We need a fixed steady rest for our 9-inch bench lathe, to hold up long thin shafts that now whip and chatter. We'd sell it as an accessory, about 1,000 a year, and I want it to cost us no more than about 110 euros to make. It should take work from 5 to 65 mm across. The motor is 370 W, so plan for a push of 500 N on any one point of support, with the work rubbing at up to 60 m/min. It mustn't score a finished shaft. It will live in oil and chips.

People do batches, so the work has to go in and out from above, with no loose parts to lose in the chip tray and without losing the setting. Setting it needs a fine feel by hand, but nobody wants to twiddle all day: ten turns at most from the smallest work to the largest. With the rest closed, nothing above the bed may reach more than 150 mm from the spindle line anywhere in that range, or it fouls the splash guard. Keep it under 5 kg so it can be lifted on with one hand.

The bed is fixed. The spindle line is 117.5 mm above the flat way. The other way is a 90 degree V, centred 39.5 mm to one side of the spindle line and 12.5 mm wide at the level of the flat. The bed's inner flanges are 10 mm thick with a 50 mm gap between them, centred under the spindle. The rest must go on anywhere along the bed without taking the tailstock off, and tighten from above with one ordinary spanner. Assume somebody will lean on that spanner.

The designer's answer:

**What the lathe and the turner ask for**

- A jaw tip must travel from 2.5 to 32.5 mm off the spindle line: 30 mm, in ten turns or fewer.
- Each jaw carries 500 N outward. With friction of 0.2, the work also drags its tip sideways with 100 N.
- 15 N m on an M10 clamp nut pulls 15 / (0.2 × 0.010) = 7.5 kN. A hard pull of 34 N m gives 17 kN.

**Design decisions**

1. **Three jaws, 120 degrees apart.** Three points locate a round shaft. One jaw points straight up and two carry from below, at 210 and 330 degrees.

2. **Plain brass jaws, not rollers.** Rollers would run cooler, but they can roll chips into a finished shaft, and each adds a bearing and an axle to the cost. Brass C360 is softer than the shaft, so the jaw wears first. Each jaw is 15.825 mm in diameter and 75 mm long. On 5 mm work it stands 37 mm out of its guide with 38 mm still inside. Side drag then gives 100 N × 37 mm / 335 mm³ = 11 MPa.

3. **A frame that opens on a hinge.** A lift-off cap on two screws would be simpler, but leaves three loose parts in the chips. The frame splits near the spindle line, with a hinge on the right and a swing bolt on the left. The top opens 127.5 degrees and rests past upright on its own shoulder. An upward 500 N puts 500 × 54 / 140 = 193 N on the latch and 307 N on the hinge; the side drag can raise these to 211 N and 340 N.

4. **Two threads that add.**
   - If the knob simply carried the jaw along, it would have to travel the full 30 mm. With 8 mm of thread still engaged, its end would reach 75 + 30 + 38 + 3 + 12.5 = 158.5 mm from the spindle line, past the guard.
   - If the knob stayed in place and only a 3/8-12 screw fed the jaw, that would take 30 / 2.117 = 14 turns.
   - So the knob runs inward on a right-hand 7/8-14 thread while its feed screw pushes the jaw ahead on a left-hand 3/8-12. One turn feeds 1.814 + 2.117 = 3.93 mm. The range takes 7.6 turns, and the hub ends 134.6 mm out at 65 mm work.

5. **Steel sleeves pressed into the iron.** Cutting the outside thread on a cast boss would mean turning the whole frame about each jaw axis. A separate sleeve gets its guide and thread on a lathe. Its 23.04 mm seat presses 30 mm deep into a 23 mm bore, down to a flange. The press fit resists the outward thrust; I estimate 3 kN at the loosest fit, still to be tested. A 5 mm grooved pin backs it up, and a socket stops that pin 0.9 mm short of the guide.

6. **One key that guides and locks.** A steel key rides in a slot along the jaw and stops it turning. An M8 thumb screw presses on the key's outer end and binds the jaw against the far wall. Half a turn back frees it.

7. **Collar for thrust, pin for turning.** The feed screw's 14 mm collar bears inside the knob: 500 N / 104 mm² = 4.8 MPa. The 3 mm cross pin has a 3.2 mm hole in the screw, so it stays out of the thrust. The thinnest section that carries the thrust, 6.8 mm across, sees 500 / 36.3 = 14 MPa. A split wire ring sits in a groove on the knob's nose.

8. **An M8 swing bolt.** 5 N m gives about 3 kN, well over the 211 N it must hold. It is 42CrMo4, because a careless pull can reach 16 kN, or 440 MPa in the thread. Its heel stops it after a 100 degree fall. Two turns of the nut free it, for every shaft, and on a plain 38 mm bolt six more would drop the nut in the chips. So the bolt is 42 mm long, and a 2 mm spring pin across its end stops the nut after 3.2 / 1.25 = 2.56 turns. The pin stops a nut run back by hand; a spanner could still force it, so the torque it withstands has to be worked out.

9. **A clamp that passes between the ways.** It is 68.4 mm long and 41.4 mm wide, so it drops through the 50 mm gap lengthwise, then turns to reach 9.2 mm under each flange. The two walls beside its bolt pocket carry 3,750 N × 30 mm / 1,450 mm³ = 78 MPa, or 176 MPa at 17 kN. I make it of ductile iron, which bends before it breaks. The foot is about 18 mm deep under the washer. As a simple beam between the ways it sees 145 N m / 1,290 mm³ = 112 MPa.

10. **Iron frames.** The 5 kg limit leaves room for iron, so I don't need to pay for aluminium. The frame is 26 mm thick and flares to about 42 mm at the sole. A window through the pedestal lets a spanner reach the clamp nut.

**Making 1,000 sets a year**

- *Upper frame in GJL-300, lower frame and clamp in ductile GJS-500-7:* sand castings. Patterns are cheap enough for this volume, and cutting the frames from solid would waste most of the block. The frames part on their mid-plane with 2 degrees of draft, and machined faces get 2 mm of stock. The lower frame's foot is cut first and is the datum.
- *Sleeves, knobs, feed screws, keys, thumb screws:* turned from free-cutting steel 11SMnPb30. One design serves all three jaws, so each runs at 3,000 a year. Threads that end at a shoulder get a relief.
- *Jaws:* turned from brass rod and tapped left-hand, then the slot and tip are milled. The tap is a special.
- *Hinge pin:* turned and centreless ground. *Swing bolt:* turned from tempered bar, then milled, drilled and reamed.
- *Ring:* coiled from spring wire.
- *Bought:* latch pin, sleeve pins, knob pins, M8 latch nut and its stop pin, M10 × 60 bolt, M10 nut and 30 mm washer.
- Each cross pin is tight in one piece and loose in the other, so no holes are drilled in assembly.

**Putting it together**

1. Put the swing bolt in the lower frame's slot and press in its pin.
2. Set the top's tongue in the fork, press in the hinge pin, run on the latch nut and drive the stop pin through the bolt behind it.
3. Press each sleeve down to its flange with the cross holes lined up, then drive its pin.
4. Put each key in from inside its guide.
5. Fit ring, feed screw and pin to each knob. Grease the screw and run the jaw on.
6. Slide the jaw in over the key and start the knob. Starting it in the wrong relation loses stroke, so try the full travel.
7. Fit the thumb screws.
8. Put washer and nut in the window, and bring clamp and bolt up from below.

**Check against the brief**

| Target | Verdict |
|---|---|
| Work 5 to 65 mm | Met: the knob stops at 3.8 mm; at 65 mm it still has 8 mm of thread, and the opening is 79 mm |
| No whip or chatter | Not shown: the give at a jaw tip is to be worked out and a thin shaft turned |
| Ten turns | Met: 7.6 |
| 150 mm reach | Met: 134.6 mm at 65 mm work |
| 500 N on a jaw | Stresses are low: 11 MPa in brass that yields above 120, 14 MPa in steel that yields above 300; the sleeve's grip is to be tested |
| No scoring at 60 m/min | To be tested; at friction 0.2 a tip makes 100 W and needs oil, or a bronze tip if it still scores |
| Life in oil and chips | Not shown: the jaws' slots are open toward the work. A trial must show whether they need wipers |
| In from above, no loose parts | From above: met. No loose parts: met in loading; two turns of the latch nut free the bolt, and its stop pin holds it on after two and a half |
| Setting kept | To be tested with a ground bar; the hinge has 0.03 mm of clearance |
| Under 5 kg | Met: about 3.7 kg |
| Fits the bed | Met: 117.5 mm height, matching V, 41.4 mm clamp in a 50 mm gap, so it goes on with the tailstock in place |
| One spanner, from above | Met for the clamp nut: 16 mm; the clamp itself still needs a hand below. The latch nut takes a 13 mm one |
| Leaning on the spanner | Clamp 176 MPa; foot about 255 MPa as a simple beam. Grey GJL-300 would break at 300 MPa in a test bar and about 270 MPa in a wall this thick. That leaves a brittle iron no margin, so the lower frame is cast in ductile GJS-500-7, which yields at about 300 MPa and costs more. Missed with oil on the thread: at a factor of 0.15 instead of 0.2 the nut pulls a third harder, 340 MPa by the same sum. The foot must be made deeper than 18 × √(340 / 300) = 19.2 mm, then tested. A lean beyond 34 N m, which is 170 N on a 200 mm spanner, is still to be allowed for |
| 110 euros | Not costed; quotes must be added up before release. Shared jaw parts, sand castings, free-cutting bar and standard fasteners serve it |

Limits and open points:

- Nothing stops a knob or a thumb screw from unscrewing right off. Both are turned only for a new setting, but each needs a stop.
- An unlocked jaw can rock about 0.15 mm at its tip on thin work, so it must be locked before cutting.
- The clamp has to be held square by hand until the nut bites. The foot needs a guide that does this.
- The nip between work and jaw has no guard, as is usual on a steady rest. Its instructions must say to stop the spindle before reaching into the opening; the buyer has yet to be asked whether that is enough.

design.py (build123d, millimetres) builds the pieces and their assembly, and ends with product, the parts list, where each made piece names the folder of its shop programs. Its other words: bodies: what moves as one, the first standing still; joins: how the copies of a body hold; joints: a tree, each at 0 in the pose drawn; after: joints that move first; holds_by: the pair that keeps a setting, or hand, or load; lifts_off: kept on by its weight, or free to be pulled out; stops: copies that meet at the end of a range; loops: pins that close a linkage; couples: gears, screws, belts and cables; order: each copy with the way it comes from, and how far; show: about six seconds of the product at work; stands: false if it is held, hung or bolted down; mounted: what a wall, door or bench holds; comes_out: pulls right out; along: threaded on before the wire is fixed; part_of: the larger machine; carries: the load of its use; yearly: how many are made in a year; spec: the ratings, loads, sizes and flows of such a product.

FILE: design.py
"""Telescoping-jaw steady rest for a 9-inch bench lathe."""

from functools import cache
from math import acos, atan, ceil, cos, degrees, hypot, radians, sin

from build123d import *


# Both frames lie about the work's axis: X across the bed, Y along it, Z up. Their moulds part on Y = 0.
CENTRE_HEIGHT = 117.5  # over the flat way of a 9-inch lathe
DRAFT, STOCK = 2, 2  # of the castings
FRAME_T = 26
OPENING_D, LOWER_D, ARCH_D = 79, 131, 135
OPENING_EDGE, LOWER_EDGE, ARCH_EDGE, LUG_EDGE, END_EDGE = 5.5, 4, 10, 2.5, 1.5
TOP, LEFT, RIGHT = JAW_ANGLES = (90, 210, 330)
BOSS_D, BOSS_FACE, FACING_D, SEAT_D = 36, 75, 46, 23
RECESS_D = 25.5  # in the boss's face, for the sleeve's flange
ARCH_BLEND, BOSS_BLEND, EAR_BLEND, LUG_BLEND = 15, 10, 8, 3.5
PIN_R = 57  # from the work's axis to the sleeve pin in front and the key behind
PAD_D, PAD_FACE, PAD_BLEND = 18, 26, 3  # pads of the thumb screws

# Pedestal and foot
FOOT_W = 95
FOOT_T, FLARE_Z = 44, -70  # the legs thicken toward the foot, which bears a full pull on the spanner
LEG, NECK_R = ((45.5, -91), (34, -52)), 8
WINDOW_TOP, WINDOW_FLOOR = -60, -98.5
WINDOW_W, WINDOW_R = (49, 60), (12, 8)  # at the top, at the floor
WASHER_SEAT_W, WASHER_SEAT_R = 56, 8
RELIEF_W, RELIEF_DEPTH, RELIEF_SLOPE = 58, 1, 25  # between the pads of the sole
VEE_X, VEE_W = 39.5, 12.5  # 90 degree groove for the inner V-way of a 9-inch lathe's bed
VEE_SLOT_W, VEE_SLOT_DEPTH = 2.5, 6.5
BOLT_HOLE_D = 11

# Hinge
HINGE = Vector(54, 7)
HINGE_D, HINGE_PIN_L, KNUCKLE_R = 9.5, 29, 14
EAR_ARC, TONGUE_ARC = (10, 145), (5, -160)  # start and sweep of the two knuckles
SHOULDER, SHOULDER_ANGLE = 14.5, 23
DIMPLE_D, DIMPLE_R, DIMPLE_DEPTH, PIP_D, PIP_H = 1.2, 2.9, 1, 3, 0.3  # on the pin's front end
HINGE_PIN_D, CHEEK_HOLE_D = HINGE_D + 0.02, 9.55  # a drive fit in the tongue; it runs in both cheeks, reamed 0.376 in
FORK_W, TONGUE_T = 12, 11.9
FORK_FLOOR = 18.2  # from the axis of the right jaw
OPEN_ANGLE = 127.5  # the shoulder lies on the fork

# Latch
LATCH_X, LATCH_Z, JOINT_Z = -86, -10.5, -1.5
LOWER_LUG_END, LOWER_LUG_BOTTOM, UPPER_LUG_END, UPPER_LUG_TOP = -95.5, -20.5, -94.5, 18
LOWER_GAP = ((-13, -7), (-71, -5), (-76, JOINT_Z + STOCK))  # the lugs as cast, from the opening out to their pads
UPPER_GAP = ((-13, -1), (-67, -1), (-72, JOINT_Z - STOCK))
LUG_SLOPE, NUT_SEAT_END = ((-54, 2), (-74, UPPER_LUG_TOP + STOCK)), -70
UPPER_LUG_T, SLOT_W = 25, 8.5
SLOT_FLOOR, SLOT_END = 8.4, 9  # from the latch pin; the lower slot's floor is square to the left jaw
EYE_D, EYE_T, LATCH_THREAD_L = 14, 8.2, 20
HEEL_X, HEEL_L = 1.5, 9.5  # the edge under the eye that meets the slot's floor and holds the open bolt clear of the knob
LATCH_D, LATCH_PITCH, LATCH_L = 8, 1.25, 42  # M8, from bar that is sold quenched and tempered
LATCH_NUT_AF, LATCH_NUT_H = 13, 6.8  # ISO 4032 M8
STOP_PIN_D, STOP_PIN_L, STOP_PIN_Z = 2, 12, 39.5  # ISO 8752, across the swing bolt's end; keeps the latch nut on
DOWEL_D = 5  # of the latch pin and the sleeve pins
LATCH_PIN_D, LATCH_PIN_L = DOWEL_D + 0.008, 28  # ISO 8734, hardened, in the middle of its m6 tolerance
LUG_HOLE_D = 5.1  # the pin is tight in the steel eye and free in the iron

# Jaw units: each piece lies along Z, which points away from the work
SLEEVE_THREAD, SLEEVE_PITCH = 22.225, 25.4 / 14  # 7/8-14 UNF, 2A in 2B
FEED_THREAD, FEED_PITCH = 9.525, 25.4 / 12
THREAD_PLAY = 0.05  # turned threads are cut so much under their basic pitch diameter, inside ones over it
GUIDE_D, JAW_PLAY = 15.875, 0.05  # 5/8 in; pressing the sleeve in takes up to 0.02 of the play
SLIP, PRESS = 0.02, 0.04  # on the diameter: the feed screw in its hub; the sleeve in its H7 seat, whose grip takes the jaw's thrust
DRIVE = 0.01  # dowel holes in steel are reamed so much under
BREAK = 0.5  # chamfer of turned edges
DRILL_POINT = 0.3  # its length, in diameters
SLEEVE_L, SLEEVE_RELIEF_D, SLEEVE_RELIEF_W, SLEEVE_LEAD = 59, 19.6, 3.5, 1.5
FLANGE_D, FLANGE_L = 25, 2  # sets the depth to which the sleeve is pressed
SLEEVE_PIN_L = 10
SOCKET_D, SOCKET_FLOOR, PUNCH_HOLE_D = 5.3, 9.2, 3  # the drill's cone in the sleeve stops the pin short of the guide; a punch through the key's hole drives it out
JAW_TIP, KNOB_GAP = 16, 6.5  # as set: from the work's axis to the tip, from the boss to the knob
JAW_FLAT, JAW_BEVEL = 6, 30
JAW_L, JAW_THREAD_L, JAW_CORE_D, JAW_HOLE_L = 75, 44, 7.4, 50
KEYWAY_W, KEYWAY_FLOOR = 4, 6.3  # it runs out at the tip, so that the jaw slides in over the key
KNOB_D, KNOB_L, KNOB_EDGE, NOSE_D = 31, 37, 3.5, 28
KNURL_START, GROOVE_Z, GROOVE_W, GROOVE_R, GROOVE_DEPTH = 8, 23, 3, 2, 0.7  # two bands with a groove between them
KNURL_TEETH, KNURL_ROW, KNURL_DEPTH = 52, 1.5, 0.35  # a rolled diamond knurl
DIAMOND_W, DIAMOND_L, DIAMOND_H, DIAMOND_FLANK = 1.8, 2.9, 0.4, 35
HUB_D, HUB_L, HUB_EDGE = 18, 8.5, 1.2
KNOB_PIN_D, KNOB_PIN_L, KNOB_PIN_Z = 3, 18, 40.5  # ISO 2338, tight in the hub
KNOB_TURNS = (0, 45, 65)  # where each knob's pin points
CAVITY_L, KNOB_RELIEF_D, KNOB_RELIEF_W = 33, 22.8, 3.15
RING_D, RING_WIRE, RING_Z = 29, 2.5, 3.5  # a split wire ring, sprung into a groove of the knob's nose
RING_ARC, RING_GROOVE_R = 344, 1.5
SHANK_D, COLLAR_D, COLLAR_L = 8, 14, 3
SHANK_HOLE_D = 3.2  # clears the knob's pin, so that the holes need not match and the collar takes the thrust
FEED_L, FEED_RELIEF_D, FEED_RELIEF_W = 40, 6.8, 4
KEY_D, KEY_HOLE_D, KEY_L, KEY_TONGUE_T, KEY_TONGUE_L = 5.9, 6, 8, 3.9, 2
KEY_HEAD_D, KEY_HEAD_L = 12, 1.2  # the tongue is longer than the key's hole, so the guide's wall keeps it in the keyway
LOCK_D, LOCK_PITCH, LOCK_L, LOCK_RELIEF_D, LOCK_RELIEF_W = 8, 1.25, 16, 6.2, 2.65  # M8 thumb screw
LOCK_CORE_D = 6.8  # its tap drill
THUMB_D, THUMB_L = 19, 7  # its knurled head

# Bed clamp, about the bolt with its top at Z = 0; it bears under the inner flanges of the bed
CLAMP_L, CLAMP_LIP, CLAMP_STEP, CLAMP_BODY_H = 69, 4.5, (30, 26), 12
BELLY_L, BELLY_H, BELLY_R, CLAMP_EDGE = 38, 22, 16, 1.5
LEDGE_R, LEDGE_ANGLE = 19.5, -70  # from the bolt to the two flanks that are set back under the lip
CLAMP_W, CLAMP_END_W, CLAMP_DRAFT = 42, 22, 8  # turned lengthwise, it lifts out between the ways
POCKET_L, POCKET_W, POCKET_R, POCKET_FLOOR = 21, 16.4, 4.5, 14.5  # keeps the bolt's head from turning
CLAMP_GAP = 5
BOLT_D, BOLT_PITCH, BOLT_L, BOLT_AF, BOLT_HEAD_H = 10, 1.5, 60, 16, 6.4  # ISO 4017 M10 x 60
CLAMP_NUT_H = 8.4  # ISO 4032 M10
WASHER_D, WASHER_HOLE_D, WASHER_T = 30, 10.5, 2.5  # ISO 7093 M10

BASE = (Align.CENTER, Align.CENTER, Align.MIN)
AXIS_HEIGHT = CENTRE_HEIGHT + CLAMP_GAP + POCKET_FLOOR + BOLT_HEAD_H
SLEEVE_START = OPENING_D / 2
RECESS_DEPTH = FLANGE_L + SLEEVE_RELIEF_W
SLEEVE_SEAT_L = BOSS_FACE - SLEEVE_START - RECESS_DEPTH
SLEEVE_PIN_TIP = SOCKET_FLOOR - DRILL_POINT * (SOCKET_D - DOWEL_D + 2 * BREAK)
KNOB_START = BOSS_FACE + KNOB_GAP
COLLAR_FACE = KNOB_START + CAVITY_L - COLLAR_L
SHANK_L = KNOB_L + HUB_L - CAVITY_L
KNURL_BANDS = ((KNURL_START, GROOVE_Z - GROOVE_W / 2), (GROOVE_Z + GROOVE_W / 2, KNOB_L - KNOB_EDGE))


def polar(radius, angle):
    return Vector(radius * cos(radians(angle)), radius * sin(radians(angle)))


def jaw_plane(angle, radius=0):
    """Square to a jaw, with Z outward along it and Y toward the back."""
    out = Vector(cos(radians(angle)), 0, sin(radians(angle)))
    return Plane(out * radius, x_dir=Vector(0, 1, 0).cross(out), z_dir=out)


def drafted(outline, depth=FRAME_T, angle=-DRAFT):
    """The outline drawn from the parting toward the front: it narrows as metal, or widens as a hollow."""
    blocks = [Solid.extrude(face, (0, -depth, 0)) for face in outline.sketch.faces()]
    return [block.draft([f for f in block.faces() if abs(f.normal_at().Y) < 0.01], Plane.XZ, angle) for block in blocks]


def creases(half, where):
    """The sharp edges of a front half, off the parting, whose middles lie at the given place."""
    found = []
    for edge in half.edges().filter_by(lambda e: (e @ 0.5).Y < -0.1 and where(e @ 0.5)):
        normals = [f.normal_at(edge @ 0.5) for f in half.faces() if any(edge.is_same(e) for e in f.edges())]
        if normals[0].get_angle(normals[-1]) > 3:
            found.append(edge)
    return found


def boss_root(angle, side):
    """The place where one side of a jaw boss meets the frame."""

    def where(point):
        p = jaw_plane(angle).to_local_coords(point)
        return abs(hypot(p.X, p.Y) - BOSS_D / 2) < 0.01 and p.X * side > 0 and 0 < p.Z < BOSS_FACE + 10 and not in_opening(point)

    return where


def in_opening(point):
    return hypot(point.X, point.Z) < OPENING_D / 2 + 1


def with_bosses(plate, blends):
    """A front half with its jaw bosses, left long, and the opening; blends: {(jaw, side): radius}."""
    with BuildPart(mode=Mode.PRIVATE) as half:
        add(plate)
        for angle in sorted({angle for angle, _ in blends}):
            with BuildSketch(jaw_plane(angle, OPENING_D / 3)):
                Circle(BOSS_D / 2)
            extrude(amount=BOSS_FACE)
        split(bisect_by=Plane.XZ)
        with BuildSketch(Plane.XZ, mode=Mode.PRIVATE) as opening:
            Circle(OPENING_D / 2)
        add(drafted(opening), mode=Mode.SUBTRACT)
        for place, radius in blends.items():
            fillet(creases(half, boss_root(*place)), radius)
        fillet(creases(half, in_opening), OPENING_EDGE)
    return half.part


def beyond_joint(arc, gap, side):
    """The outline of all that lies above (side 1) or below (-1) a frame's hinge knuckle and latch lug."""
    with BuildSketch(Plane.XZ, mode=Mode.PRIVATE) as outline:
        with BuildLine():
            knuckle = CenterArc(HINGE, KNUCKLE_R, *arc)
            Polyline(knuckle @ 1, knuckle @ 1 + (knuckle % 1) * KNUCKLE_R, *gap, (-ARCH_D, gap[-1][1]),
                     (-ARCH_D, side * ARCH_D), (ARCH_D, side * ARCH_D), (ARCH_D, (knuckle @ 0).Y), knuckle @ 0)
        make_face()
        fillet([v for v in outline.vertices() if LATCH_X < v.X < -OPENING_D / 2], LUG_EDGE)
    return outline


def both_halves(front, angles):
    """The whole casting: the back half is the front one with a pad on each boss."""
    with BuildPart(mode=Mode.PRIVATE) as casting:
        add(front)
        for angle in angles:
            centre = jaw_plane(angle, PIN_R).origin
            with BuildSketch(Plane.XZ, mode=Mode.PRIVATE) as pad:
                with Locations((centre.X, centre.Z)):
                    Circle(PAD_D / 2)
            add(drafted(pad, PAD_FACE + STOCK, DRAFT))
            fillet(creases(casting, lambda p: hypot(p.X - centre.X, p.Z - centre.Z) < PAD_D / 2 and p.Y > -PAD_FACE), PAD_BLEND)
        mirror(about=Plane.XZ, mode=Mode.REPLACE)
        add(front)
    return casting.part


def jaw_seat(angle):
    """What is machined from a boss: its face, the sleeve's seat and recess, the pin hole, and the pad with its M8 hole."""
    with BuildPart(mode=Mode.PRIVATE) as cut:
        with Locations((0, 0, BOSS_FACE)):
            Cylinder(FACING_D / 2, BOSS_D, align=BASE)
            Cylinder(SEAT_D / 2, BOSS_FACE - OPENING_D / 3, rotation=(180, 0, 0), align=BASE)
            Cylinder(RECESS_D / 2, RECESS_DEPTH, rotation=(180, 0, 0), align=BASE)
        with Locations((0, 0, PIN_R)):
            Cylinder(DOWEL_D / 2, BOSS_D, rotation=(90, 0, 0), align=BASE)
            Cylinder(LOCK_D / 2, BOSS_D, rotation=(-90, 0, 0), align=BASE)
        with Locations((0, PAD_FACE, PIN_R)):
            Cylinder(PAD_D, 2 * STOCK, rotation=(-90, 0, 0), align=BASE)
    return jaw_plane(angle) * cut.part


@cache
def lower_casting():
    sole = -CENTRE_HEIGHT - STOCK
    with BuildPart() as plate:
        with BuildSketch(Plane.XZ, mode=Mode.PRIVATE) as outline:
            with BuildLine():
                leg = ThreePointArc((FOOT_W / 2, sole), *LEG)
                Line(leg @ 1, (0, 0))
                Line((0, sole), leg @ 0)
                mirror(about=Plane.YZ)
            make_face()
            Circle(LOWER_D / 2)
            fillet([v for v in outline.vertices() if sole + 1 < v.Y < -1], NECK_R)
        add(drafted(outline, FOOT_T, DRAFT))
        with BuildSketch(Plane.YZ):  # the side view, which flares toward the foot
            with BuildLine():
                flare = TangentArc((-FRAME_T / 2, FLARE_Z), (-FOOT_T / 2, sole - 1), tangent=(0, -1))
                Polyline(flare @ 1, (1, sole - 1), (1, LOWER_D), (-FRAME_T / 2, LOWER_D), flare @ 0)
            make_face()
        extrude(amount=LOWER_D, both=True, mode=Mode.INTERSECT)
        fillet(creases(plate, lambda p: p.Z > sole + 1), LOWER_EDGE)
        with BuildPart() as lug:
            with BuildSketch(Plane.XZ, mode=Mode.PRIVATE) as outline:
                with Locations((LOWER_LUG_END, LOWER_LUG_BOTTOM)):
                    Rectangle(OPENING_D, LOWER_D, align=Align.MIN)
                fillet(outline.vertices(), LUG_EDGE + 1)
            add(drafted(outline, FRAME_T / 2, DRAFT))
            fillet(lug.faces().sort_by(Axis.Y)[0].edges(), LUG_EDGE)

    with BuildPart() as half:
        add(with_bosses(plate.part, {(LEFT, -1): BOSS_BLEND, (RIGHT, 1): BOSS_BLEND, (LEFT, 1): LUG_BLEND, (RIGHT, -1): EAR_BLEND}))

        with BuildSketch(Plane.XZ, mode=Mode.PRIVATE) as window:
            top, floor = WINDOW_TOP, WINDOW_FLOOR + STOCK
            Polygon((-WINDOW_W[1] / 2, floor), (WINDOW_W[1] / 2, floor), (WINDOW_W[0] / 2, top), (-WINDOW_W[0] / 2, top), align=None)
            fillet(window.vertices().group_by(Axis.Y)[-1], WINDOW_R[0])
            fillet(window.vertices().group_by(Axis.Y)[0], WINDOW_R[1])
        add(drafted(window), mode=Mode.SUBTRACT)
        fillet(creases(half, lambda p: abs(p.X) < WINDOW_W[1] / 2 + 1 and floor - 1 < p.Z < top + 1), OPENING_EDGE)

        add(drafted(beyond_joint(EAR_ARC, LOWER_GAP, 1)), mode=Mode.SUBTRACT)
        fillet(creases(half, lambda p: p.Z > LATCH_Z), END_EDGE)

        with BuildSketch(Plane.XZ, mode=Mode.PRIVATE) as ends:  # ends of the bosses, relief under the foot
            with Locations(polar(BOSS_FACE + STOCK, RIGHT)):
                Rectangle(BOSS_D, 2 * BOSS_D, rotation=RIGHT, align=(Align.MIN, Align.CENTER))
            mirror(about=Plane.YZ)
            with Locations((0, LOWER_LUG_BOTTOM)):
                Rectangle(2 * LOWER_D, LOWER_D, align=(Align.MAX, Align.MIN), mode=Mode.SUBTRACT)
            with Locations((0, -CENTRE_HEIGHT + RELIEF_DEPTH)):
                Trapezoid(RELIEF_W, 2 * STOCK, RELIEF_SLOPE, align=(Align.CENTER, Align.MAX))
        add(drafted(ends), mode=Mode.SUBTRACT)
    return both_halves(half.part, (LEFT, RIGHT))


def shoulder_plane():
    """On the upper frame's shoulder over the hinge pin, with Z toward the tongue."""
    away = polar(1, SHOULDER_ANGLE + 90)
    origin = HINGE + away * SHOULDER
    return Plane((origin.X, 0, origin.Y), x_dir=(away.Y, 0, -away.X), z_dir=(-away.X, 0, -away.Y))


@cache
def upper_casting():
    with BuildPart() as plate:
        with BuildSketch(Plane.XZ, mode=Mode.PRIVATE) as outline:
            Circle(ARCH_D / 2)
        add(drafted(outline, FRAME_T / 2, DRAFT))
        fillet(plate.faces().sort_by(Axis.Y)[0].edges(), ARCH_EDGE)
        with BuildPart() as lug:
            with BuildSketch(Plane.XZ, mode=Mode.PRIVATE) as outline:
                top = UPPER_LUG_TOP + STOCK
                Polygon((UPPER_LUG_END, -top), (-OPENING_D / 2, -top), *LUG_SLOPE, (UPPER_LUG_END, top), align=None)
                fillet(outline.vertices(), LUG_EDGE + 1)
            add(drafted(outline, UPPER_LUG_T / 2, DRAFT))
            fillet(lug.faces().sort_by(Axis.Y)[0].edges(), LUG_EDGE)
        fillet(creases(plate, lambda p: True), LUG_BLEND)

    with BuildPart() as half:
        add(with_bosses(plate.part, {(TOP, -1): ARCH_BLEND, (TOP, 1): ARCH_BLEND}))
        add(drafted(beyond_joint(TONGUE_ARC, UPPER_GAP, -1)), mode=Mode.SUBTRACT)
        fillet(creases(half, lambda p: p.X < 0 and p.Z < JOINT_Z + STOCK), END_EDGE)
        with BuildSketch(Plane.XZ, mode=Mode.PRIVATE) as end:  # of the boss
            with Locations((0, BOSS_FACE + STOCK)):
                Rectangle(ARCH_D, BOSS_D, align=(Align.CENTER, Align.MIN))
        add(drafted(end), mode=Mode.SUBTRACT)
        with BuildSketch(Plane.XZ, mode=Mode.PRIVATE) as flank:  # the tongue is cast thin
            with Locations(HINGE + polar(SHOULDER - STOCK, SHOULDER_ANGLE + 90)):
                Rectangle(4 * KNUCKLE_R, 4 * KNUCKLE_R, rotation=SHOULDER_ANGLE, align=(Align.CENTER, Align.MAX))
        with Locations((0, -TONGUE_T / 2 - STOCK, 0)):
            add(drafted(flank), mode=Mode.SUBTRACT)
    return both_halves(half.part, (TOP,))


def slot_plane():
    """On the floor of the lower slot, inward of the latch pin."""
    jaw = jaw_plane(LEFT)
    return Plane((LATCH_X, 0, LATCH_Z), x_dir=jaw.x_dir, z_dir=jaw.z_dir).offset(-SLOT_FLOOR)


def make_lower_frame():
    with BuildPart() as frame:
        add(lower_casting())
        add([jaw_seat(LEFT), jaw_seat(RIGHT)], mode=Mode.SUBTRACT)
        with BuildSketch(Plane.XZ):
            with Locations((0, -CENTRE_HEIGHT)):  # sole
                Rectangle(2 * FOOT_W, 2 * STOCK, align=(Align.CENTER, Align.MAX))
            with Locations((VEE_X, -CENTRE_HEIGHT)):
                RegularPolygon(VEE_W / 2, 4)
                Rectangle(VEE_SLOT_W, 2 * VEE_SLOT_DEPTH)
            with Locations((0, WINDOW_FLOOR + WASHER_SEAT_R)):
                SlotOverall(WASHER_SEAT_W, 2 * WASHER_SEAT_R)
            with Locations((0, JOINT_Z)):  # latch pad
                Rectangle(LOWER_D, 2 * STOCK, align=(Align.MAX, Align.MIN))
            with Locations((LATCH_X, LATCH_Z)):
                Circle(LUG_HOLE_D / 2)
            with Locations(HINGE):
                Circle(CHEEK_HOLE_D / 2)
        extrude(amount=FOOT_T, both=True, mode=Mode.SUBTRACT)
        with BuildSketch(Plane.XY.offset(WINDOW_FLOOR + 1)):
            Circle(BOLT_HOLE_D / 2)
        extrude(amount=-FOOT_T, mode=Mode.SUBTRACT)
        with BuildSketch(slot_plane()):  # slot for the swing bolt
            SlotCenterPoint((SLOT_END, 0), (-SLOT_END, 0), SLOT_W)
        extrude(amount=FRAME_T, mode=Mode.SUBTRACT)
        with BuildSketch(Plane.XZ):  # fork
            with Locations(polar(FORK_FLOOR, RIGHT + 90)):
                Rectangle(BOSS_FACE + BOSS_D, 4 * KNUCKLE_R, rotation=RIGHT, align=Align.MIN)
        extrude(amount=FORK_W / 2, both=True, mode=Mode.SUBTRACT)
    return frame.part


def make_upper_frame():
    with BuildPart() as frame:
        add(upper_casting())
        add(jaw_seat(TOP), mode=Mode.SUBTRACT)
        with BuildSketch(Plane.XZ):
            with Locations((0, JOINT_Z)):  # latch pad
                Rectangle(ARCH_D, 2 * STOCK, align=Align.MAX)
            with Locations((NUT_SEAT_END, UPPER_LUG_TOP)):  # seat of the nut
                Rectangle(ARCH_D, 2 * STOCK, align=(Align.MAX, Align.MIN))
            with Locations(HINGE):
                Circle(HINGE_D / 2)
        extrude(amount=FRAME_T, both=True, mode=Mode.SUBTRACT)
        with BuildSketch(Plane.XY):  # slot for the swing bolt
            SlotCenterPoint((UPPER_LUG_END, 0), (LATCH_X, 0), SLOT_W)
        extrude(amount=UPPER_LUG_TOP + STOCK, both=True, mode=Mode.SUBTRACT)
        with BuildSketch(shoulder_plane()):  # flanks of the tongue
            Rectangle(4 * KNUCKLE_R, 2 * FRAME_T)
            Rectangle(4 * KNUCKLE_R, TONGUE_T, mode=Mode.SUBTRACT)
        extrude(amount=3 * KNUCKLE_R, mode=Mode.SUBTRACT)
    return frame.part


@cache
def clamp_casting():
    with BuildPart() as clamp:
        with BuildSketch(Plane.XZ) as side:
            with BuildLine():
                Polyline((0, STOCK), (CLAMP_L, STOCK), (CLAMP_L, -CLAMP_LIP), (CLAMP_STEP[0], -CLAMP_LIP),
                         (CLAMP_STEP[1], -CLAMP_BODY_H), (BELLY_L / 2, -CLAMP_BODY_H), (0, -BELLY_H))
                mirror(about=Plane.YZ)
            make_face()
            fillet(side.vertices().sort_by(Axis.Y)[0], BELLY_R)
            fillet([v for v in side.vertices() if BELLY_L / 3 < abs(v.X) < CLAMP_L / 2], 2 * CLAMP_EDGE)
        extrude(amount=CLAMP_W, both=True)
        with BuildPart(mode=Mode.INTERSECT) as plan:
            with BuildSketch(Plane.XY.offset(STOCK)) as outline:
                with BuildLine():
                    arc = ThreePointArc((CLAMP_L / 2, CLAMP_END_W / 2), (0, CLAMP_W / 2), (-CLAMP_L / 2, CLAMP_END_W / 2))
                    mirror(about=Plane.XZ)
                    for end in (arc @ 0, arc @ 1):
                        Line(end, (end.X, -end.Y))
                make_face()
                fillet(outline.vertices(), 3 * CLAMP_EDGE)
            extrude(amount=2 * BELLY_H, dir=(0, 0, -1))
            draft([f for f in plan.faces() if abs(f.normal_at().Z) < 0.01], Plane((0, 0, STOCK), z_dir=(0, 0, -1)), CLAMP_DRAFT)
        underside = clamp.faces().filter_by(lambda f: f.normal_at().Z < -0.2)
        fillet([e for f in underside for e in f.edges() if abs((e @ 0.5).Y) > 1 or abs((e @ 0.5).X) > CLAMP_L / 2 - 1], CLAMP_EDGE)
        with BuildPart(mode=Mode.SUBTRACT) as ledges:
            with BuildSketch(Plane.XY.offset(-CLAMP_LIP)):
                with PolarLocations(LEDGE_R, 2, LEDGE_ANGLE):
                    Rectangle(CLAMP_W, 2 * CLAMP_L, align=(Align.MIN, Align.CENTER))
            extrude(amount=-BELLY_H, taper=-CLAMP_DRAFT)
            fillet(ledges.edges().group_by(Axis.Z)[-1], CLAMP_EDGE)
    return clamp.part


def make_bed_clamp():
    with BuildPart() as clamp:
        add(clamp_casting())
        split(bisect_by=Plane.XY, keep=Keep.BOTTOM)
        with BuildSketch(Plane.XY.offset(-POCKET_FLOOR)):
            RectangleRounded(POCKET_L, POCKET_W, POCKET_R)
        extrude(amount=-BELLY_H, mode=Mode.SUBTRACT)
        Hole(BOLT_HOLE_D / 2)
    return clamp.part


def turned(*outline):
    """A piece turned about Z from its half section, given as (diameter, z)."""
    with BuildPart(mode=Mode.PRIVATE) as piece:
        with BuildSketch(Plane.XZ):
            Polygon(*[(d / 2, z) for d, z in outline], align=None)
        revolve(axis=Axis.Z)
    return piece.part


def make_sleeve():
    seat, mouth, lead = SEAT_D + PRESS, GUIDE_D + 2 * BREAK, (SLEEVE_THREAD - SLEEVE_RELIEF_D) / 2
    relief, relief_end = SLEEVE_SEAT_L + FLANGE_L, SLEEVE_SEAT_L + RECESS_DEPTH
    with BuildPart() as sleeve:
        add(turned((GUIDE_D, BREAK), (mouth, 0), (seat - 2 * BREAK, 0), (seat, SLEEVE_LEAD), (seat, SLEEVE_SEAT_L), (FLANGE_D, SLEEVE_SEAT_L),
                   (FLANGE_D, relief), (SLEEVE_RELIEF_D, relief), (SLEEVE_RELIEF_D, relief_end), (SLEEVE_THREAD, relief_end),
                   (SLEEVE_THREAD, SLEEVE_L - lead), (SLEEVE_RELIEF_D, SLEEVE_L), (mouth, SLEEVE_L), (GUIDE_D, SLEEVE_L - BREAK)))
        with Locations((0, 0, PIN_R - SLEEVE_START)):
            Cylinder(KEY_HOLE_D / 2, SEAT_D, rotation=(-90, 0, 0), align=BASE, mode=Mode.SUBTRACT)
            with Locations(Rot(X=90)):
                add(turned((0, 0), (PUNCH_HOLE_D, 0), (PUNCH_HOLE_D, SOCKET_FLOOR - DRILL_POINT * (SOCKET_D - PUNCH_HOLE_D)),
                           (SOCKET_D, SOCKET_FLOOR), (SOCKET_D, SEAT_D), (0, SEAT_D)), mode=Mode.SUBTRACT)
    return sleeve.part


def make_jaw():
    with BuildPart() as jaw:
        Cylinder((GUIDE_D - JAW_PLAY) / 2, JAW_L, align=BASE)
        chamfer(jaw.edges().filter_by(GeomType.CIRCLE), BREAK)
        floor = JAW_L - JAW_HOLE_L
        add(turned((0, JAW_L), (FEED_THREAD, JAW_L), (FEED_THREAD, JAW_L - JAW_THREAD_L), (JAW_CORE_D, JAW_L - JAW_THREAD_L),
                   (JAW_CORE_D, floor), (0, floor - DRILL_POINT * JAW_CORE_D)), mode=Mode.SUBTRACT)
        with BuildSketch(Plane.XZ):  # bevels, so that the three tips close on thin work
            with Locations((JAW_FLAT / 2, 0)):
                Rectangle(GUIDE_D, GUIDE_D, rotation=JAW_BEVEL, align=(Align.MIN, Align.MAX))
            mirror(about=Plane.YZ)
        extrude(amount=GUIDE_D, both=True, mode=Mode.SUBTRACT)
        with Locations((0, KEYWAY_FLOOR, 0)):
            Box(KEYWAY_W, GUIDE_D, JAW_L, align=(Align.CENTER, Align.MIN, Align.MIN), mode=Mode.SUBTRACT)
    return jaw.part


def knurl(low, high):
    """The diamonds of one band, in staggered rows; the first and last rows are halves."""
    with BuildPart(mode=Mode.PRIVATE) as diamond:
        with BuildSketch(Plane.YZ.offset(KNOB_D / 2 - DIAMOND_H)):
            Polygon((DIAMOND_W / 2, 0), (0, DIAMOND_L / 2), (-DIAMOND_W / 2, 0), (0, -DIAMOND_L / 2))
        extrude(amount=DIAMOND_H, taper=DIAMOND_FLANK)
    whole, steps = diamond.solid(), int((high - low) / KNURL_ROW)
    rows = [whole.split(Plane.XY, Keep.TOP), *[whole] * (steps - 1), whole.split(Plane.XY, Keep.BOTTOM)]
    return [Pos(Z=low + k * (high - low) / steps) * turn * shape for k, shape in enumerate(rows) for turn in PolarLocations(0, KNURL_TEETH, k * 180 / KNURL_TEETH)]


def make_knob():
    step, end, root = (KNOB_D - NOSE_D) / 2, KNOB_L + HUB_L, KNOB_D - 2 * KNURL_DEPTH
    with BuildPart() as knob:
        add(turned((SLEEVE_THREAD, 0), (NOSE_D - 2 * BREAK, 0), (NOSE_D, BREAK), (NOSE_D, KNURL_START - step), (KNOB_D, KNURL_START),
                   (KNOB_D, KNOB_L), (HUB_D, KNOB_L), (HUB_D, end), (SHANK_D, end), (SHANK_D, CAVITY_L),
                   (KNOB_RELIEF_D, CAVITY_L), (KNOB_RELIEF_D, CAVITY_L - KNOB_RELIEF_W), (SLEEVE_THREAD, CAVITY_L - KNOB_RELIEF_W)))
        for z, radius in ((KNOB_L, KNOB_EDGE), (end, HUB_EDGE)):
            fillet(knob.edges().filter_by_position(Axis.Z, z, z).sort_by(SortBy.LENGTH)[-1], radius)
        with Locations((0, 0, RING_Z)):
            Torus((RING_D - RING_WIRE) / 2 + RING_GROOVE_R, RING_GROOVE_R, mode=Mode.SUBTRACT)
        with Locations((0, 0, KNOB_PIN_Z)):
            Cylinder((KNOB_PIN_D - DRIVE) / 2, KNOB_D, rotation=(0, 90, 0), mode=Mode.SUBTRACT)
        for low, high in KNURL_BANDS:
            add(turned((root, low), (KNOB_D + 1, low), (KNOB_D + 1, high), (root, high)), mode=Mode.SUBTRACT)
        with Locations((0, 0, GROOVE_Z)):
            Torus(KNOB_D / 2 - GROOVE_DEPTH + GROOVE_R, GROOVE_R, mode=Mode.SUBTRACT)
        add([diamond for band in KNURL_BANDS for diamond in knurl(*band)])
    return knob.part


def make_ring():
    """Its gap lies toward +Y."""
    with BuildPart() as ring:
        with BuildSketch(Plane.YZ.rotated((0, 0, 180 - RING_ARC / 2))):
            with Locations((RING_D / 2, 0)):
                Circle(RING_WIRE / 2)
        revolve(axis=Axis.Z, revolution_arc=RING_ARC)
    return ring.part


def make_feed_screw():
    """The collar's face toward the jaw lies at Z = 0."""
    shank, end, lead = SHANK_D - SLIP, COLLAR_L + SHANK_L, (FEED_THREAD - FEED_RELIEF_D) / 2
    with BuildPart() as screw:
        add(turned((0, -FEED_L), (FEED_RELIEF_D, -FEED_L), (FEED_THREAD, lead - FEED_L), (FEED_THREAD, -FEED_RELIEF_W), (FEED_RELIEF_D, -FEED_RELIEF_W),
                   (FEED_RELIEF_D, 0), (COLLAR_D, 0), (COLLAR_D, COLLAR_L), (shank, COLLAR_L), (shank, end - BREAK), (shank - 2 * BREAK, end), (0, end)))
        with Locations((0, 0, KNOB_START + KNOB_PIN_Z - COLLAR_FACE)):
            Cylinder(SHANK_HOLE_D / 2, COLLAR_D, rotation=(0, 90, 0), mode=Mode.SUBTRACT)
    return screw.part


def make_key():
    with BuildPart() as key:
        Cylinder(KEY_D / 2, KEY_L, align=BASE)
        chamfer(key.edges().sort_by(Axis.Z)[-1], BREAK)
        Cylinder(KEY_HEAD_D / 2, KEY_HEAD_L, align=BASE)
        with GridLocations(KEY_TONGUE_T + KEY_D, 0, 2, 1):
            Box(KEY_D, KEY_HEAD_D, KEY_TONGUE_L, align=BASE, mode=Mode.SUBTRACT)
    return key.part


def make_thumb_screw():
    """Its tip lies at Z = 0."""
    relief, end, lead = LOCK_L - LOCK_RELIEF_W, LOCK_L + THUMB_L, (LOCK_D - LOCK_RELIEF_D) / 2
    with BuildPart() as screw:
        add(turned((0, 0), (LOCK_RELIEF_D, 0), (LOCK_D, lead), (LOCK_D, relief), (LOCK_RELIEF_D, relief), (LOCK_RELIEF_D, LOCK_L),
                   (THUMB_D, LOCK_L), (THUMB_D, end), (0, end)))
        chamfer(screw.edges().filter_by(GeomType.CIRCLE).group_by(SortBy.RADIUS)[-1], BREAK)
    return screw.part


def make_swing_bolt():
    with BuildPart() as bolt:
        Cylinder(LATCH_D / 2, LATCH_L, align=BASE)
        chamfer(bolt.edges().sort_by(Axis.Z)[-1], 2 * BREAK)
        Sphere(EYE_D / 2)
        with GridLocations(0, EYE_T + EYE_D, 1, 2):
            Box(EYE_D, EYE_D, EYE_D, mode=Mode.SUBTRACT)
        Cylinder(LATCH_D / 2, HEEL_L, rotation=(180, 0, 0), align=BASE)
        with Locations((-HEEL_X, 0, -EYE_D / 2)):
            Box(EYE_D, EYE_D, EYE_D, align=(Align.MIN, Align.CENTER, Align.MAX), mode=Mode.SUBTRACT)
        Cylinder((DOWEL_D - DRIVE) / 2, EYE_D, rotation=(90, 0, 0), mode=Mode.SUBTRACT)
        with Locations((0, 0, STOP_PIN_Z)):
            Cylinder(STOP_PIN_D / 2, EYE_D, rotation=(90, 0, 0), mode=Mode.SUBTRACT)
    return bolt.part


def make_hinge_pin():
    with BuildPart() as pin:
        Cylinder(HINGE_PIN_D / 2, HINGE_PIN_L, align=BASE)
        chamfer(pin.edges().filter_by(GeomType.CIRCLE), BREAK)
        Cylinder(PIP_D / 2, HINGE_PIN_L + PIP_H, align=BASE)
        with Locations((0, 0, HINGE_PIN_L)), GridLocations(0, 2 * DIMPLE_R, 1, 2):
            Hole(DIMPLE_D / 2, DIMPLE_DEPTH)
    return pin.part


def make_dowel(d, length):
    with BuildPart() as dowel:
        Cylinder(d / 2, length, align=BASE)
        chamfer(dowel.edges().filter_by(GeomType.CIRCLE), d / 10)
    return dowel.part


def hexagon(flats, height):
    corners, edge = flats / cos(radians(30)), flats / 16
    with BuildPart(mode=Mode.PRIVATE) as head:
        with BuildSketch():
            RegularPolygon(flats / 2, 6, major_radius=False)
        extrude(amount=height)
        add(turned((0, 0), (flats - 0.1, 0), (corners + 0.1, edge), (corners + 0.1, height - edge), (flats - 0.1, height), (0, height)), mode=Mode.INTERSECT)
    return head.part


def make_nut(d, flats, height):
    with BuildPart() as nut:
        add(hexagon(flats, height))
        Hole(d / 2)
    return nut.part


def make_clamp_bolt():
    with BuildPart() as bolt:
        Cylinder(BOLT_D / 2, BOLT_L, rotation=(180, 0, 0), align=BASE)
        chamfer(bolt.edges().sort_by(Axis.Z)[0], BREAK)
        add(hexagon(BOLT_AF, BOLT_HEAD_H))
    return bolt.part


def make_washer():
    with BuildPart() as washer:
        Cylinder(WASHER_D / 2, WASHER_T, align=BASE)
        Hole(WASHER_HOLE_D / 2)
    return washer.part

if __name__ == "__main__":
    axis = Pos(Z=AXIS_HEIGHT)
    units = [axis * jaw_plane(angle).location for angle in JAW_ANGLES]
    knobs = [unit * Rot(Z=turn) for unit, turn in zip(units, KNOB_TURNS)]
    to_back, to_front = Rot(X=-90), Rot(X=90)
    clamp = axis * Pos(Z=-CENTRE_HEIGHT - CLAMP_GAP)
    washer = axis * Pos(Z=WINDOW_FLOOR)
    sleeve, jaw, knob, ring, feed_screw = make_sleeve(), make_jaw(), make_knob(), make_ring(), make_feed_screw()
    key, thumb_screw = make_key(), make_thumb_screw()
    sleeve_pin, knob_pin = make_dowel(DOWEL_D, SLEEVE_PIN_L), make_dowel(KNOB_PIN_D, KNOB_PIN_L)
    assembly = Compound(children=[
        axis * make_lower_frame(),  # Lower frame-1
        axis * make_upper_frame(),  # Upper frame-1
        axis * Pos(HINGE.X, HINGE_PIN_L / 2, HINGE.Y) * to_front * make_hinge_pin(),  # Hinge pin-1
        axis * Pos(LATCH_X, 0, LATCH_Z) * make_swing_bolt(),  # Swing bolt-1
        axis * Pos(LATCH_X, LATCH_PIN_L / 2, LATCH_Z) * to_front * make_dowel(LATCH_PIN_D, LATCH_PIN_L),  # Latch pin-1
        axis * Pos(LATCH_X, 0, UPPER_LUG_TOP) * Rot(Z=30) * make_nut(LATCH_D, LATCH_NUT_AF, LATCH_NUT_H),  # Latch nut-1
        axis * Pos(LATCH_X, STOP_PIN_L / 2, LATCH_Z + STOP_PIN_Z) * to_front * make_dowel(STOP_PIN_D, STOP_PIN_L),  # Stop pin-1
        *[unit * Pos(Z=SLEEVE_START) * sleeve for unit in units],  # Sleeve
        *[unit * Pos(0, -SLEEVE_PIN_TIP - SLEEVE_PIN_L, PIN_R) * to_back * sleeve_pin for unit in units],  # Sleeve pin
        *[unit * Pos(Z=JAW_TIP) * jaw for unit in units],  # Jaw
        *[unit * Pos(0, KEYWAY_FLOOR, PIN_R) * to_back * key for unit in units],  # Key
        *[unit * Pos(0, KEYWAY_FLOOR + KEY_L, PIN_R) * to_back * thumb_screw for unit in units],  # Thumb screw
        *[place * Pos(Z=KNOB_START) * knob for place in knobs],  # Knob
        *[place * Pos(Z=KNOB_START + RING_Z) * ring for place in knobs],  # Ring
        *[place * Pos(Z=COLLAR_FACE) * feed_screw for place in knobs],  # Feed screw
        *[place * Pos(-KNOB_PIN_L / 2, 0, KNOB_START + KNOB_PIN_Z) * Rot(Y=90) * knob_pin for place in knobs],  # Knob pin
        clamp * make_bed_clamp(),  # Bed clamp-1
        clamp * Pos(Z=-POCKET_FLOOR) * Rot(X=180) * make_clamp_bolt(),  # Clamp bolt-1
        washer * make_washer(),  # Washer-1
        washer * Pos(Z=WASHER_T) * make_nut(BOLT_D, BOLT_AF, CLAMP_NUT_H),  # Clamp nut-1
    ])

STEEL, IRON, PAINT = "free-cutting steel 11SMnPb30", "cast iron GJL-300", "#9aa5a2 paint"
BOLT_STEEL, DUCTILE = "alloy steel 42CrMo4", "ductile iron GJS-500-7"  # for the three pieces that a spanner loads most
UNITS = (1, 2, 3)  # top, left, right
BODY, CASTING = {1: "top", 2: "frame", 3: "frame"}, {1: "Upper frame-1", 2: "Lower frame-1", 3: "Lower frame-1"}
# The two threads add: a turn of the knob moves its jaw 3.93 mm, for work from 3.8 to 76.2 mm across.
TURN_IN = -360 * KNOB_GAP / SLEEVE_PITCH  # the knob meets the boss
TURN_OUT = 360 * (COLLAR_FACE - JAW_TIP - JAW_L) / FEED_PITCH  # the jaw meets the collar just after the knob has left the sleeve, and both draw out over the key
SWING_ANGLE = round(LEFT - TOP + degrees(atan(HEEL_X / HEEL_L) - acos(SLOT_FLOOR / hypot(HEEL_X, HEEL_L))), 1)
LOCK_OFF = 360 * ceil((PAD_FACE - KEYWAY_FLOOR - KEY_L) / LOCK_PITCH)
LATCH_NUT_OFF = 360 * (STOP_PIN_Z - STOP_PIN_D / 2 + LATCH_Z - UPPER_LUG_TOP - LATCH_NUT_H) / LATCH_PITCH  # the nut meets its stop pin
BOLT_FREE = BOLT_L - POCKET_FLOOR - CLAMP_GAP - CENTRE_HEIGHT - WINDOW_FLOOR - WASHER_T - BOLT_PITCH  # drop to the last turn of the thread
LATCH_AT = [LATCH_X, 0, AXIS_HEIGHT + LATCH_Z]
CENTRE = (0, 0, AXIS_HEIGHT)
SLACK, UNLOCK = 720, 180  # degrees that free the latch nut and a thumb screw


def thread(male, d, pitch, start, end, **more):
    return {"male": male, "d": d, "pitch": pitch, "from": list(start), "to": list(end), **more}


def lock_thread(angle):
    place = jaw_plane(angle, PIN_R).origin
    return thread(False, LOCK_D, LOCK_PITCH, place + (0, PAD_FACE, 0), place + (0, SEAT_D / 2, 0))


def outward(n):
    return [round(v, 6) for v in jaw_plane(JAW_ANGLES[n - 1]).z_dir]


def key_at(n):
    return list(jaw_plane(JAW_ANGLES[n - 1], PIN_R).origin + (0, KEYWAY_FLOOR + KEY_TONGUE_L / 2, AXIS_HEIGHT))


def unit_joints(n):
    return [
        {"name": f"lock {n}", "type": "screw", "on": BODY[n], "moves": f"lock {n}", "at": key_at(n), "axis": [0, 1, 0], "pitch": LOCK_PITCH,
         "range": [0, LOCK_OFF], "comes_out": True},
        {"name": f"knob {n}", "type": "screw", "on": BODY[n], "moves": f"knob {n}", "at": CENTRE, "axis": outward(n), "pitch": SLEEVE_PITCH,
         "range": [TURN_IN, TURN_OUT], "after": {f"lock {n}": UNLOCK}, "holds_by": [f"Key-{n}", f"Jaw-{n}"], "comes_out": True},
        {"name": f"jaw {n}", "type": "screw", "on": f"knob {n}", "moves": f"jaw {n}", "at": CENTRE, "axis": outward(n), "pitch": -FEED_PITCH,
         "range": [-TURN_OUT, -TURN_IN]},
    ]


def unit_steps(n):
    back, front = [0, 1, 0], [0, -1, 0]
    pin_way = list(jaw_plane(JAW_ANGLES[n - 1]).x_dir.rotate(Axis((0, 0, 0), outward(n)), KNOB_TURNS[n - 1]))
    inward = [-v for v in outward(n)]
    return [
        {"put": [f"Sleeve-{n}"], "from": outward(n), "travel": 45},
        {"put": [f"Sleeve pin-{n}"], "from": front, "travel": 15},
        {"put": [f"Key-{n}"], "path": [[0, -KEY_L, 0], [30 * v for v in inward]]},
        {"group": f"feed {n}", "steps": [
            {"put": [f"Knob-{n}"]},
            {"put": [f"Ring-{n}"], "from": inward, "travel": 10},
            {"put": [f"Feed screw-{n}"], "from": inward, "travel": 50},
            {"put": [f"Knob pin-{n}"], "from": pin_way, "travel": 25},
            {"put": [f"Jaw-{n}"], "from": inward, "travel": 30}]},
        {"put": [f"@feed {n}"], "from": outward(n), "travel": 95},
        {"put": [f"Thumb screw-{n}"], "from": back, "travel": 15},
    ]


def all_units(joint, value):
    return {f"{joint} {n}": value for n in UNITS}


product = {
    "name": "Lathe steady rest",
    "yearly": 1000,
    "pieces": {
        "Lower frame": {"folder": "lower_frame", "material": DUCTILE, "finish": PAINT, "threads": [lock_thread(LEFT), lock_thread(RIGHT)]},
        "Upper frame": {"folder": "upper_frame", "material": IRON, "finish": PAINT, "threads": [lock_thread(TOP)]},
        "Bed clamp": {"folder": "bed_clamp", "material": DUCTILE, "finish": PAINT},
        "Hinge pin": {"folder": "hinge_pin", "material": STEEL, "finish": PAINT},
        "Swing bolt": {"folder": "swing_bolt", "material": BOLT_STEEL, "finish": "steel",
                       "threads": [thread(True, LATCH_D, LATCH_PITCH, (0, 0, LATCH_L), (0, 0, LATCH_L - LATCH_THREAD_L))]},
        "Sleeve": {"folder": "sleeve", "material": STEEL, "finish": "steel",
                   "threads": [thread(True, SLEEVE_THREAD, SLEEVE_PITCH, (0, 0, SLEEVE_L), (0, 0, SLEEVE_SEAT_L + RECESS_DEPTH))]},
        "Knob": {"folder": "knob", "material": STEEL, "finish": "steel",
                 "threads": [thread(False, SLEEVE_THREAD, SLEEVE_PITCH, (0, 0, 0), (0, 0, CAVITY_L - KNOB_RELIEF_W))]},
        "Ring": {"folder": "ring", "material": "spring steel", "finish": "steel"},
        "Feed screw": {"folder": "feed_screw", "material": STEEL, "finish": "steel",
                       "threads": [thread(True, FEED_THREAD, FEED_PITCH, (0, 0, -FEED_L), (0, 0, -FEED_RELIEF_W), left=True)]},
        "Jaw": {"folder": "jaw", "material": "brass C360", "finish": "brass",
                "threads": [thread(False, FEED_THREAD, FEED_PITCH, (0, 0, JAW_L), (0, 0, JAW_L - JAW_THREAD_L), left=True)]},
        "Key": {"folder": "key", "material": STEEL, "finish": "steel"},
        "Thumb screw": {"folder": "thumb_screw", "material": STEEL, "finish": "steel",
                        "threads": [thread(True, LOCK_D, LOCK_PITCH, (0, 0, 0), (0, 0, LOCK_L - LOCK_RELIEF_W))]},
        "Latch pin": {"bought": "hardened dowel pin ISO 8734 5 m6 x 28", "material": "bearing steel 100Cr6", "finish": "steel", "grams": 4},
        "Sleeve pin": {"bought": "grooved pin ISO 8744 5 x 10", "material": "steel", "finish": "steel", "grams": 1.5},
        "Knob pin": {"bought": "ISO2338 3x18", "finish": "steel"},
        "Latch nut": {"bought": "ISO4032 M8", "finish": "steel"},
        "Stop pin": {"bought": "slotted spring pin ISO 8752 2 x 12", "material": "spring steel", "finish": "steel", "grams": 0.2},
        "Clamp bolt": {"bought": "ISO4017 M10x60", "finish": "blackened steel"},
        "Clamp nut": {"bought": "ISO4032 M10", "finish": "steel"},
        "Washer": {"bought": "large washer ISO 7093 M10", "material": "steel", "finish": "steel", "grams": 12},
    },
    "bodies": {
        "frame": ["Lower frame-1"],
        "top": ["Upper frame-1", "Hinge pin-1", "Sleeve-1", "Sleeve pin-1", "Key-1"],  # each key floats 0.2 in its hole when its thumb screw is slack
        "swing bolt": ["Swing bolt-1", "Latch pin-1", "Stop pin-1"],
        "latch nut": ["Latch nut-1"],
        "clamp": ["Bed clamp-1", "Clamp bolt-1"],
        "clamp nut": ["Clamp nut-1"],
        **{f"knob {n}": [f"Knob-{n}", f"Ring-{n}", f"Feed screw-{n}", f"Knob pin-{n}"] for n in UNITS},
        **{f"jaw {n}": [f"Jaw-{n}"] for n in UNITS},
        **{f"lock {n}": [f"Thumb screw-{n}"] for n in UNITS},
    },
    "joins": [
        ["Hinge pin-1", "Upper frame-1", "press"],
        ["Latch pin-1", "Swing bolt-1", "press"],
        ["Stop pin-1", "Swing bolt-1", "press"],
        ["Bed clamp-1", "Clamp bolt-1", "rests"],
        *[[f"{piece}-{n}", CASTING[n], "press"] for n in UNITS for piece in ("Sleeve", "Sleeve pin")],
        *[[f"Knob pin-{n}", f"Knob-{n}", "press"] for n in UNITS],
        *[[f"Ring-{n}", f"Knob-{n}", "snap"] for n in UNITS],
    ],
    "joints": [
        {"name": "latch", "type": "hinge", "on": "frame", "moves": "swing bolt", "at": LATCH_AT, "axis": [0, -1, 0], "range": [0, SWING_ANGLE],
         "after": {"latch nut": SLACK}, "holds_by": ["Latch nut-1", "Upper frame-1"]},
        {"name": "latch nut", "type": "screw", "on": "swing bolt", "moves": "latch nut", "at": LATCH_AT, "axis": [0, 0, 1], "pitch": LATCH_PITCH,
         "range": [0, LATCH_NUT_OFF]},
        {"name": "top", "type": "hinge", "on": "frame", "moves": "top", "at": [HINGE.X, 0, AXIS_HEIGHT + HINGE.Y], "axis": [0, 1, 0], "range": [0, OPEN_ANGLE],
         "after": {"latch nut": SLACK, "latch": SWING_ANGLE}},
        # The nut turns on its washer and draws the bolt through its thread; off the bed, nut, washer and clamp lift together by the gap
        {"name": "clamp nut", "type": "hinge", "on": "frame", "moves": "clamp nut", "at": CENTRE, "axis": [0, 0, 1],
         "range": [-360 * CLAMP_GAP / BOLT_PITCH, 360 * BOLT_FREE / BOLT_PITCH], "lifts_off": True},
        {"name": "clamp", "type": "slide", "on": "frame", "moves": "clamp", "at": CENTRE, "axis": [0, 0, 1], "range": [-BOLT_FREE, CLAMP_GAP], "comes_out": True},
        *[joint for n in UNITS for joint in unit_joints(n)],
    ],
    "couples": [{"follows": "clamp", "drive": "clamp nut", "ratio": -BOLT_PITCH / 360, "between": ["Clamp bolt-1", "Clamp nut-1"]}],
    "loops": [{"between": [f"jaw {n}", BODY[n]], "type": "slot", "at": key_at(n), "axis": [0, 1, 0], "along": outward(n)} for n in UNITS],
    "stops": [
        {"joint": "top", "at": 0, "between": ["Upper frame-1", "Lower frame-1"]},
        {"joint": "top", "at": OPEN_ANGLE, "between": ["Upper frame-1", "Lower frame-1"]},
        {"joint": "latch", "at": 0, "between": ["Swing bolt-1", "Upper frame-1"]},
        {"joint": "latch", "at": SWING_ANGLE, "between": ["Swing bolt-1", "Lower frame-1"]},
        {"joint": "latch nut", "at": LATCH_NUT_OFF, "between": ["Latch nut-1", "Stop pin-1"]},
        {"joint": "clamp", "at": CLAMP_GAP, "between": ["Bed clamp-1", "Lower frame-1"]},
        *[{"joint": f"knob {n}", "at": TURN_IN, "between": [f"Knob-{n}", CASTING[n]]} for n in UNITS],
        *[{"joint": f"jaw {n}", "at": -TURN_OUT, "between": [f"Jaw-{n}", f"Feed screw-{n}"]} for n in UNITS],
        # The keyed jaw cannot turn, so its meeting the collar also stops the knob.
        *[{"joint": f"knob {n}", "at": TURN_OUT, "between": [f"Jaw-{n}", f"Feed screw-{n}"]} for n in UNITS],
    ],
    "order": [
        {"put": ["Lower frame-1"]},
        {"put": ["Swing bolt-1"], "from": [-1, 0, 0], "travel": 25},
        {"put": ["Latch pin-1"], "from": [0, -1, 0], "travel": 35},
        {"put": ["Upper frame-1"], "from": [0, 0, 1], "travel": 45},
        {"put": ["Hinge pin-1"], "from": [0, -1, 0], "travel": 35},
        {"put": ["Latch nut-1"], "from": [0, 0, 1], "travel": 16},
        {"put": ["Stop pin-1"], "from": [0, -1, 0], "travel": 20},
        *[step for n in UNITS for step in unit_steps(n)],
        {"put": ["Washer-1"], "from": [0, -1, 0], "travel": 40},
        {"put": ["Clamp nut-1"], "from": [0, -1, 0], "travel": 40},
        {"group": "clamp", "steps": [{"put": ["Bed clamp-1"]}, {"put": ["Clamp bolt-1"], "from": [0, 0, -1], "travel": 70}]},
        {"put": ["@clamp"], "from": [0, 0, -1], "travel": 50},
    ],
    "show": [
        {"move": {"clamp nut": -720, "latch nut": SLACK, **all_units("lock", UNLOCK)}, "seconds": 0.7},
        {"move": {"latch": SWING_ANGLE, **all_units("knob", 1440)}, "seconds": 1},
        {"move": {"top": OPEN_ANGLE}, "seconds": 1.2},
        {"move": {"top": 0}, "seconds": 1},
        {"move": {"latch": 0}, "seconds": 0.5},
        {"move": {"latch nut": 0, **all_units("knob", -900)}, "seconds": 1.6},
        {"move": all_units("lock", 0), "seconds": 0.4},
    ],
    "carries": [{"on": [f"Jaw-{n}"], "newtons": 500, "way": outward(n)} for n in UNITS],
    "spec": {
        "size": [230, None, 270],
        "grams": 3700,
        "loads": [{"on": "Bed clamp-1", "newtons": 7500, "way": [0, 0, -1]}],  # 15 N m on the nut; foot and clamp are sized for 17 kN
        "work": [{"drive": "clamp nut", "by": "hand", "out": "clamp", "travel": 10}],  # with a 16 mm spanner
        "mates": [["Lower frame-1", "9-inch lathe bed: 90 degree V-way and flat"], ["Bed clamp-1", "9-inch lathe bed: inner flanges"]],
    },
    "stands": False,
    "mounted": ["Lower frame-1"],
    "part_of": "9-inch bench lathe",
}
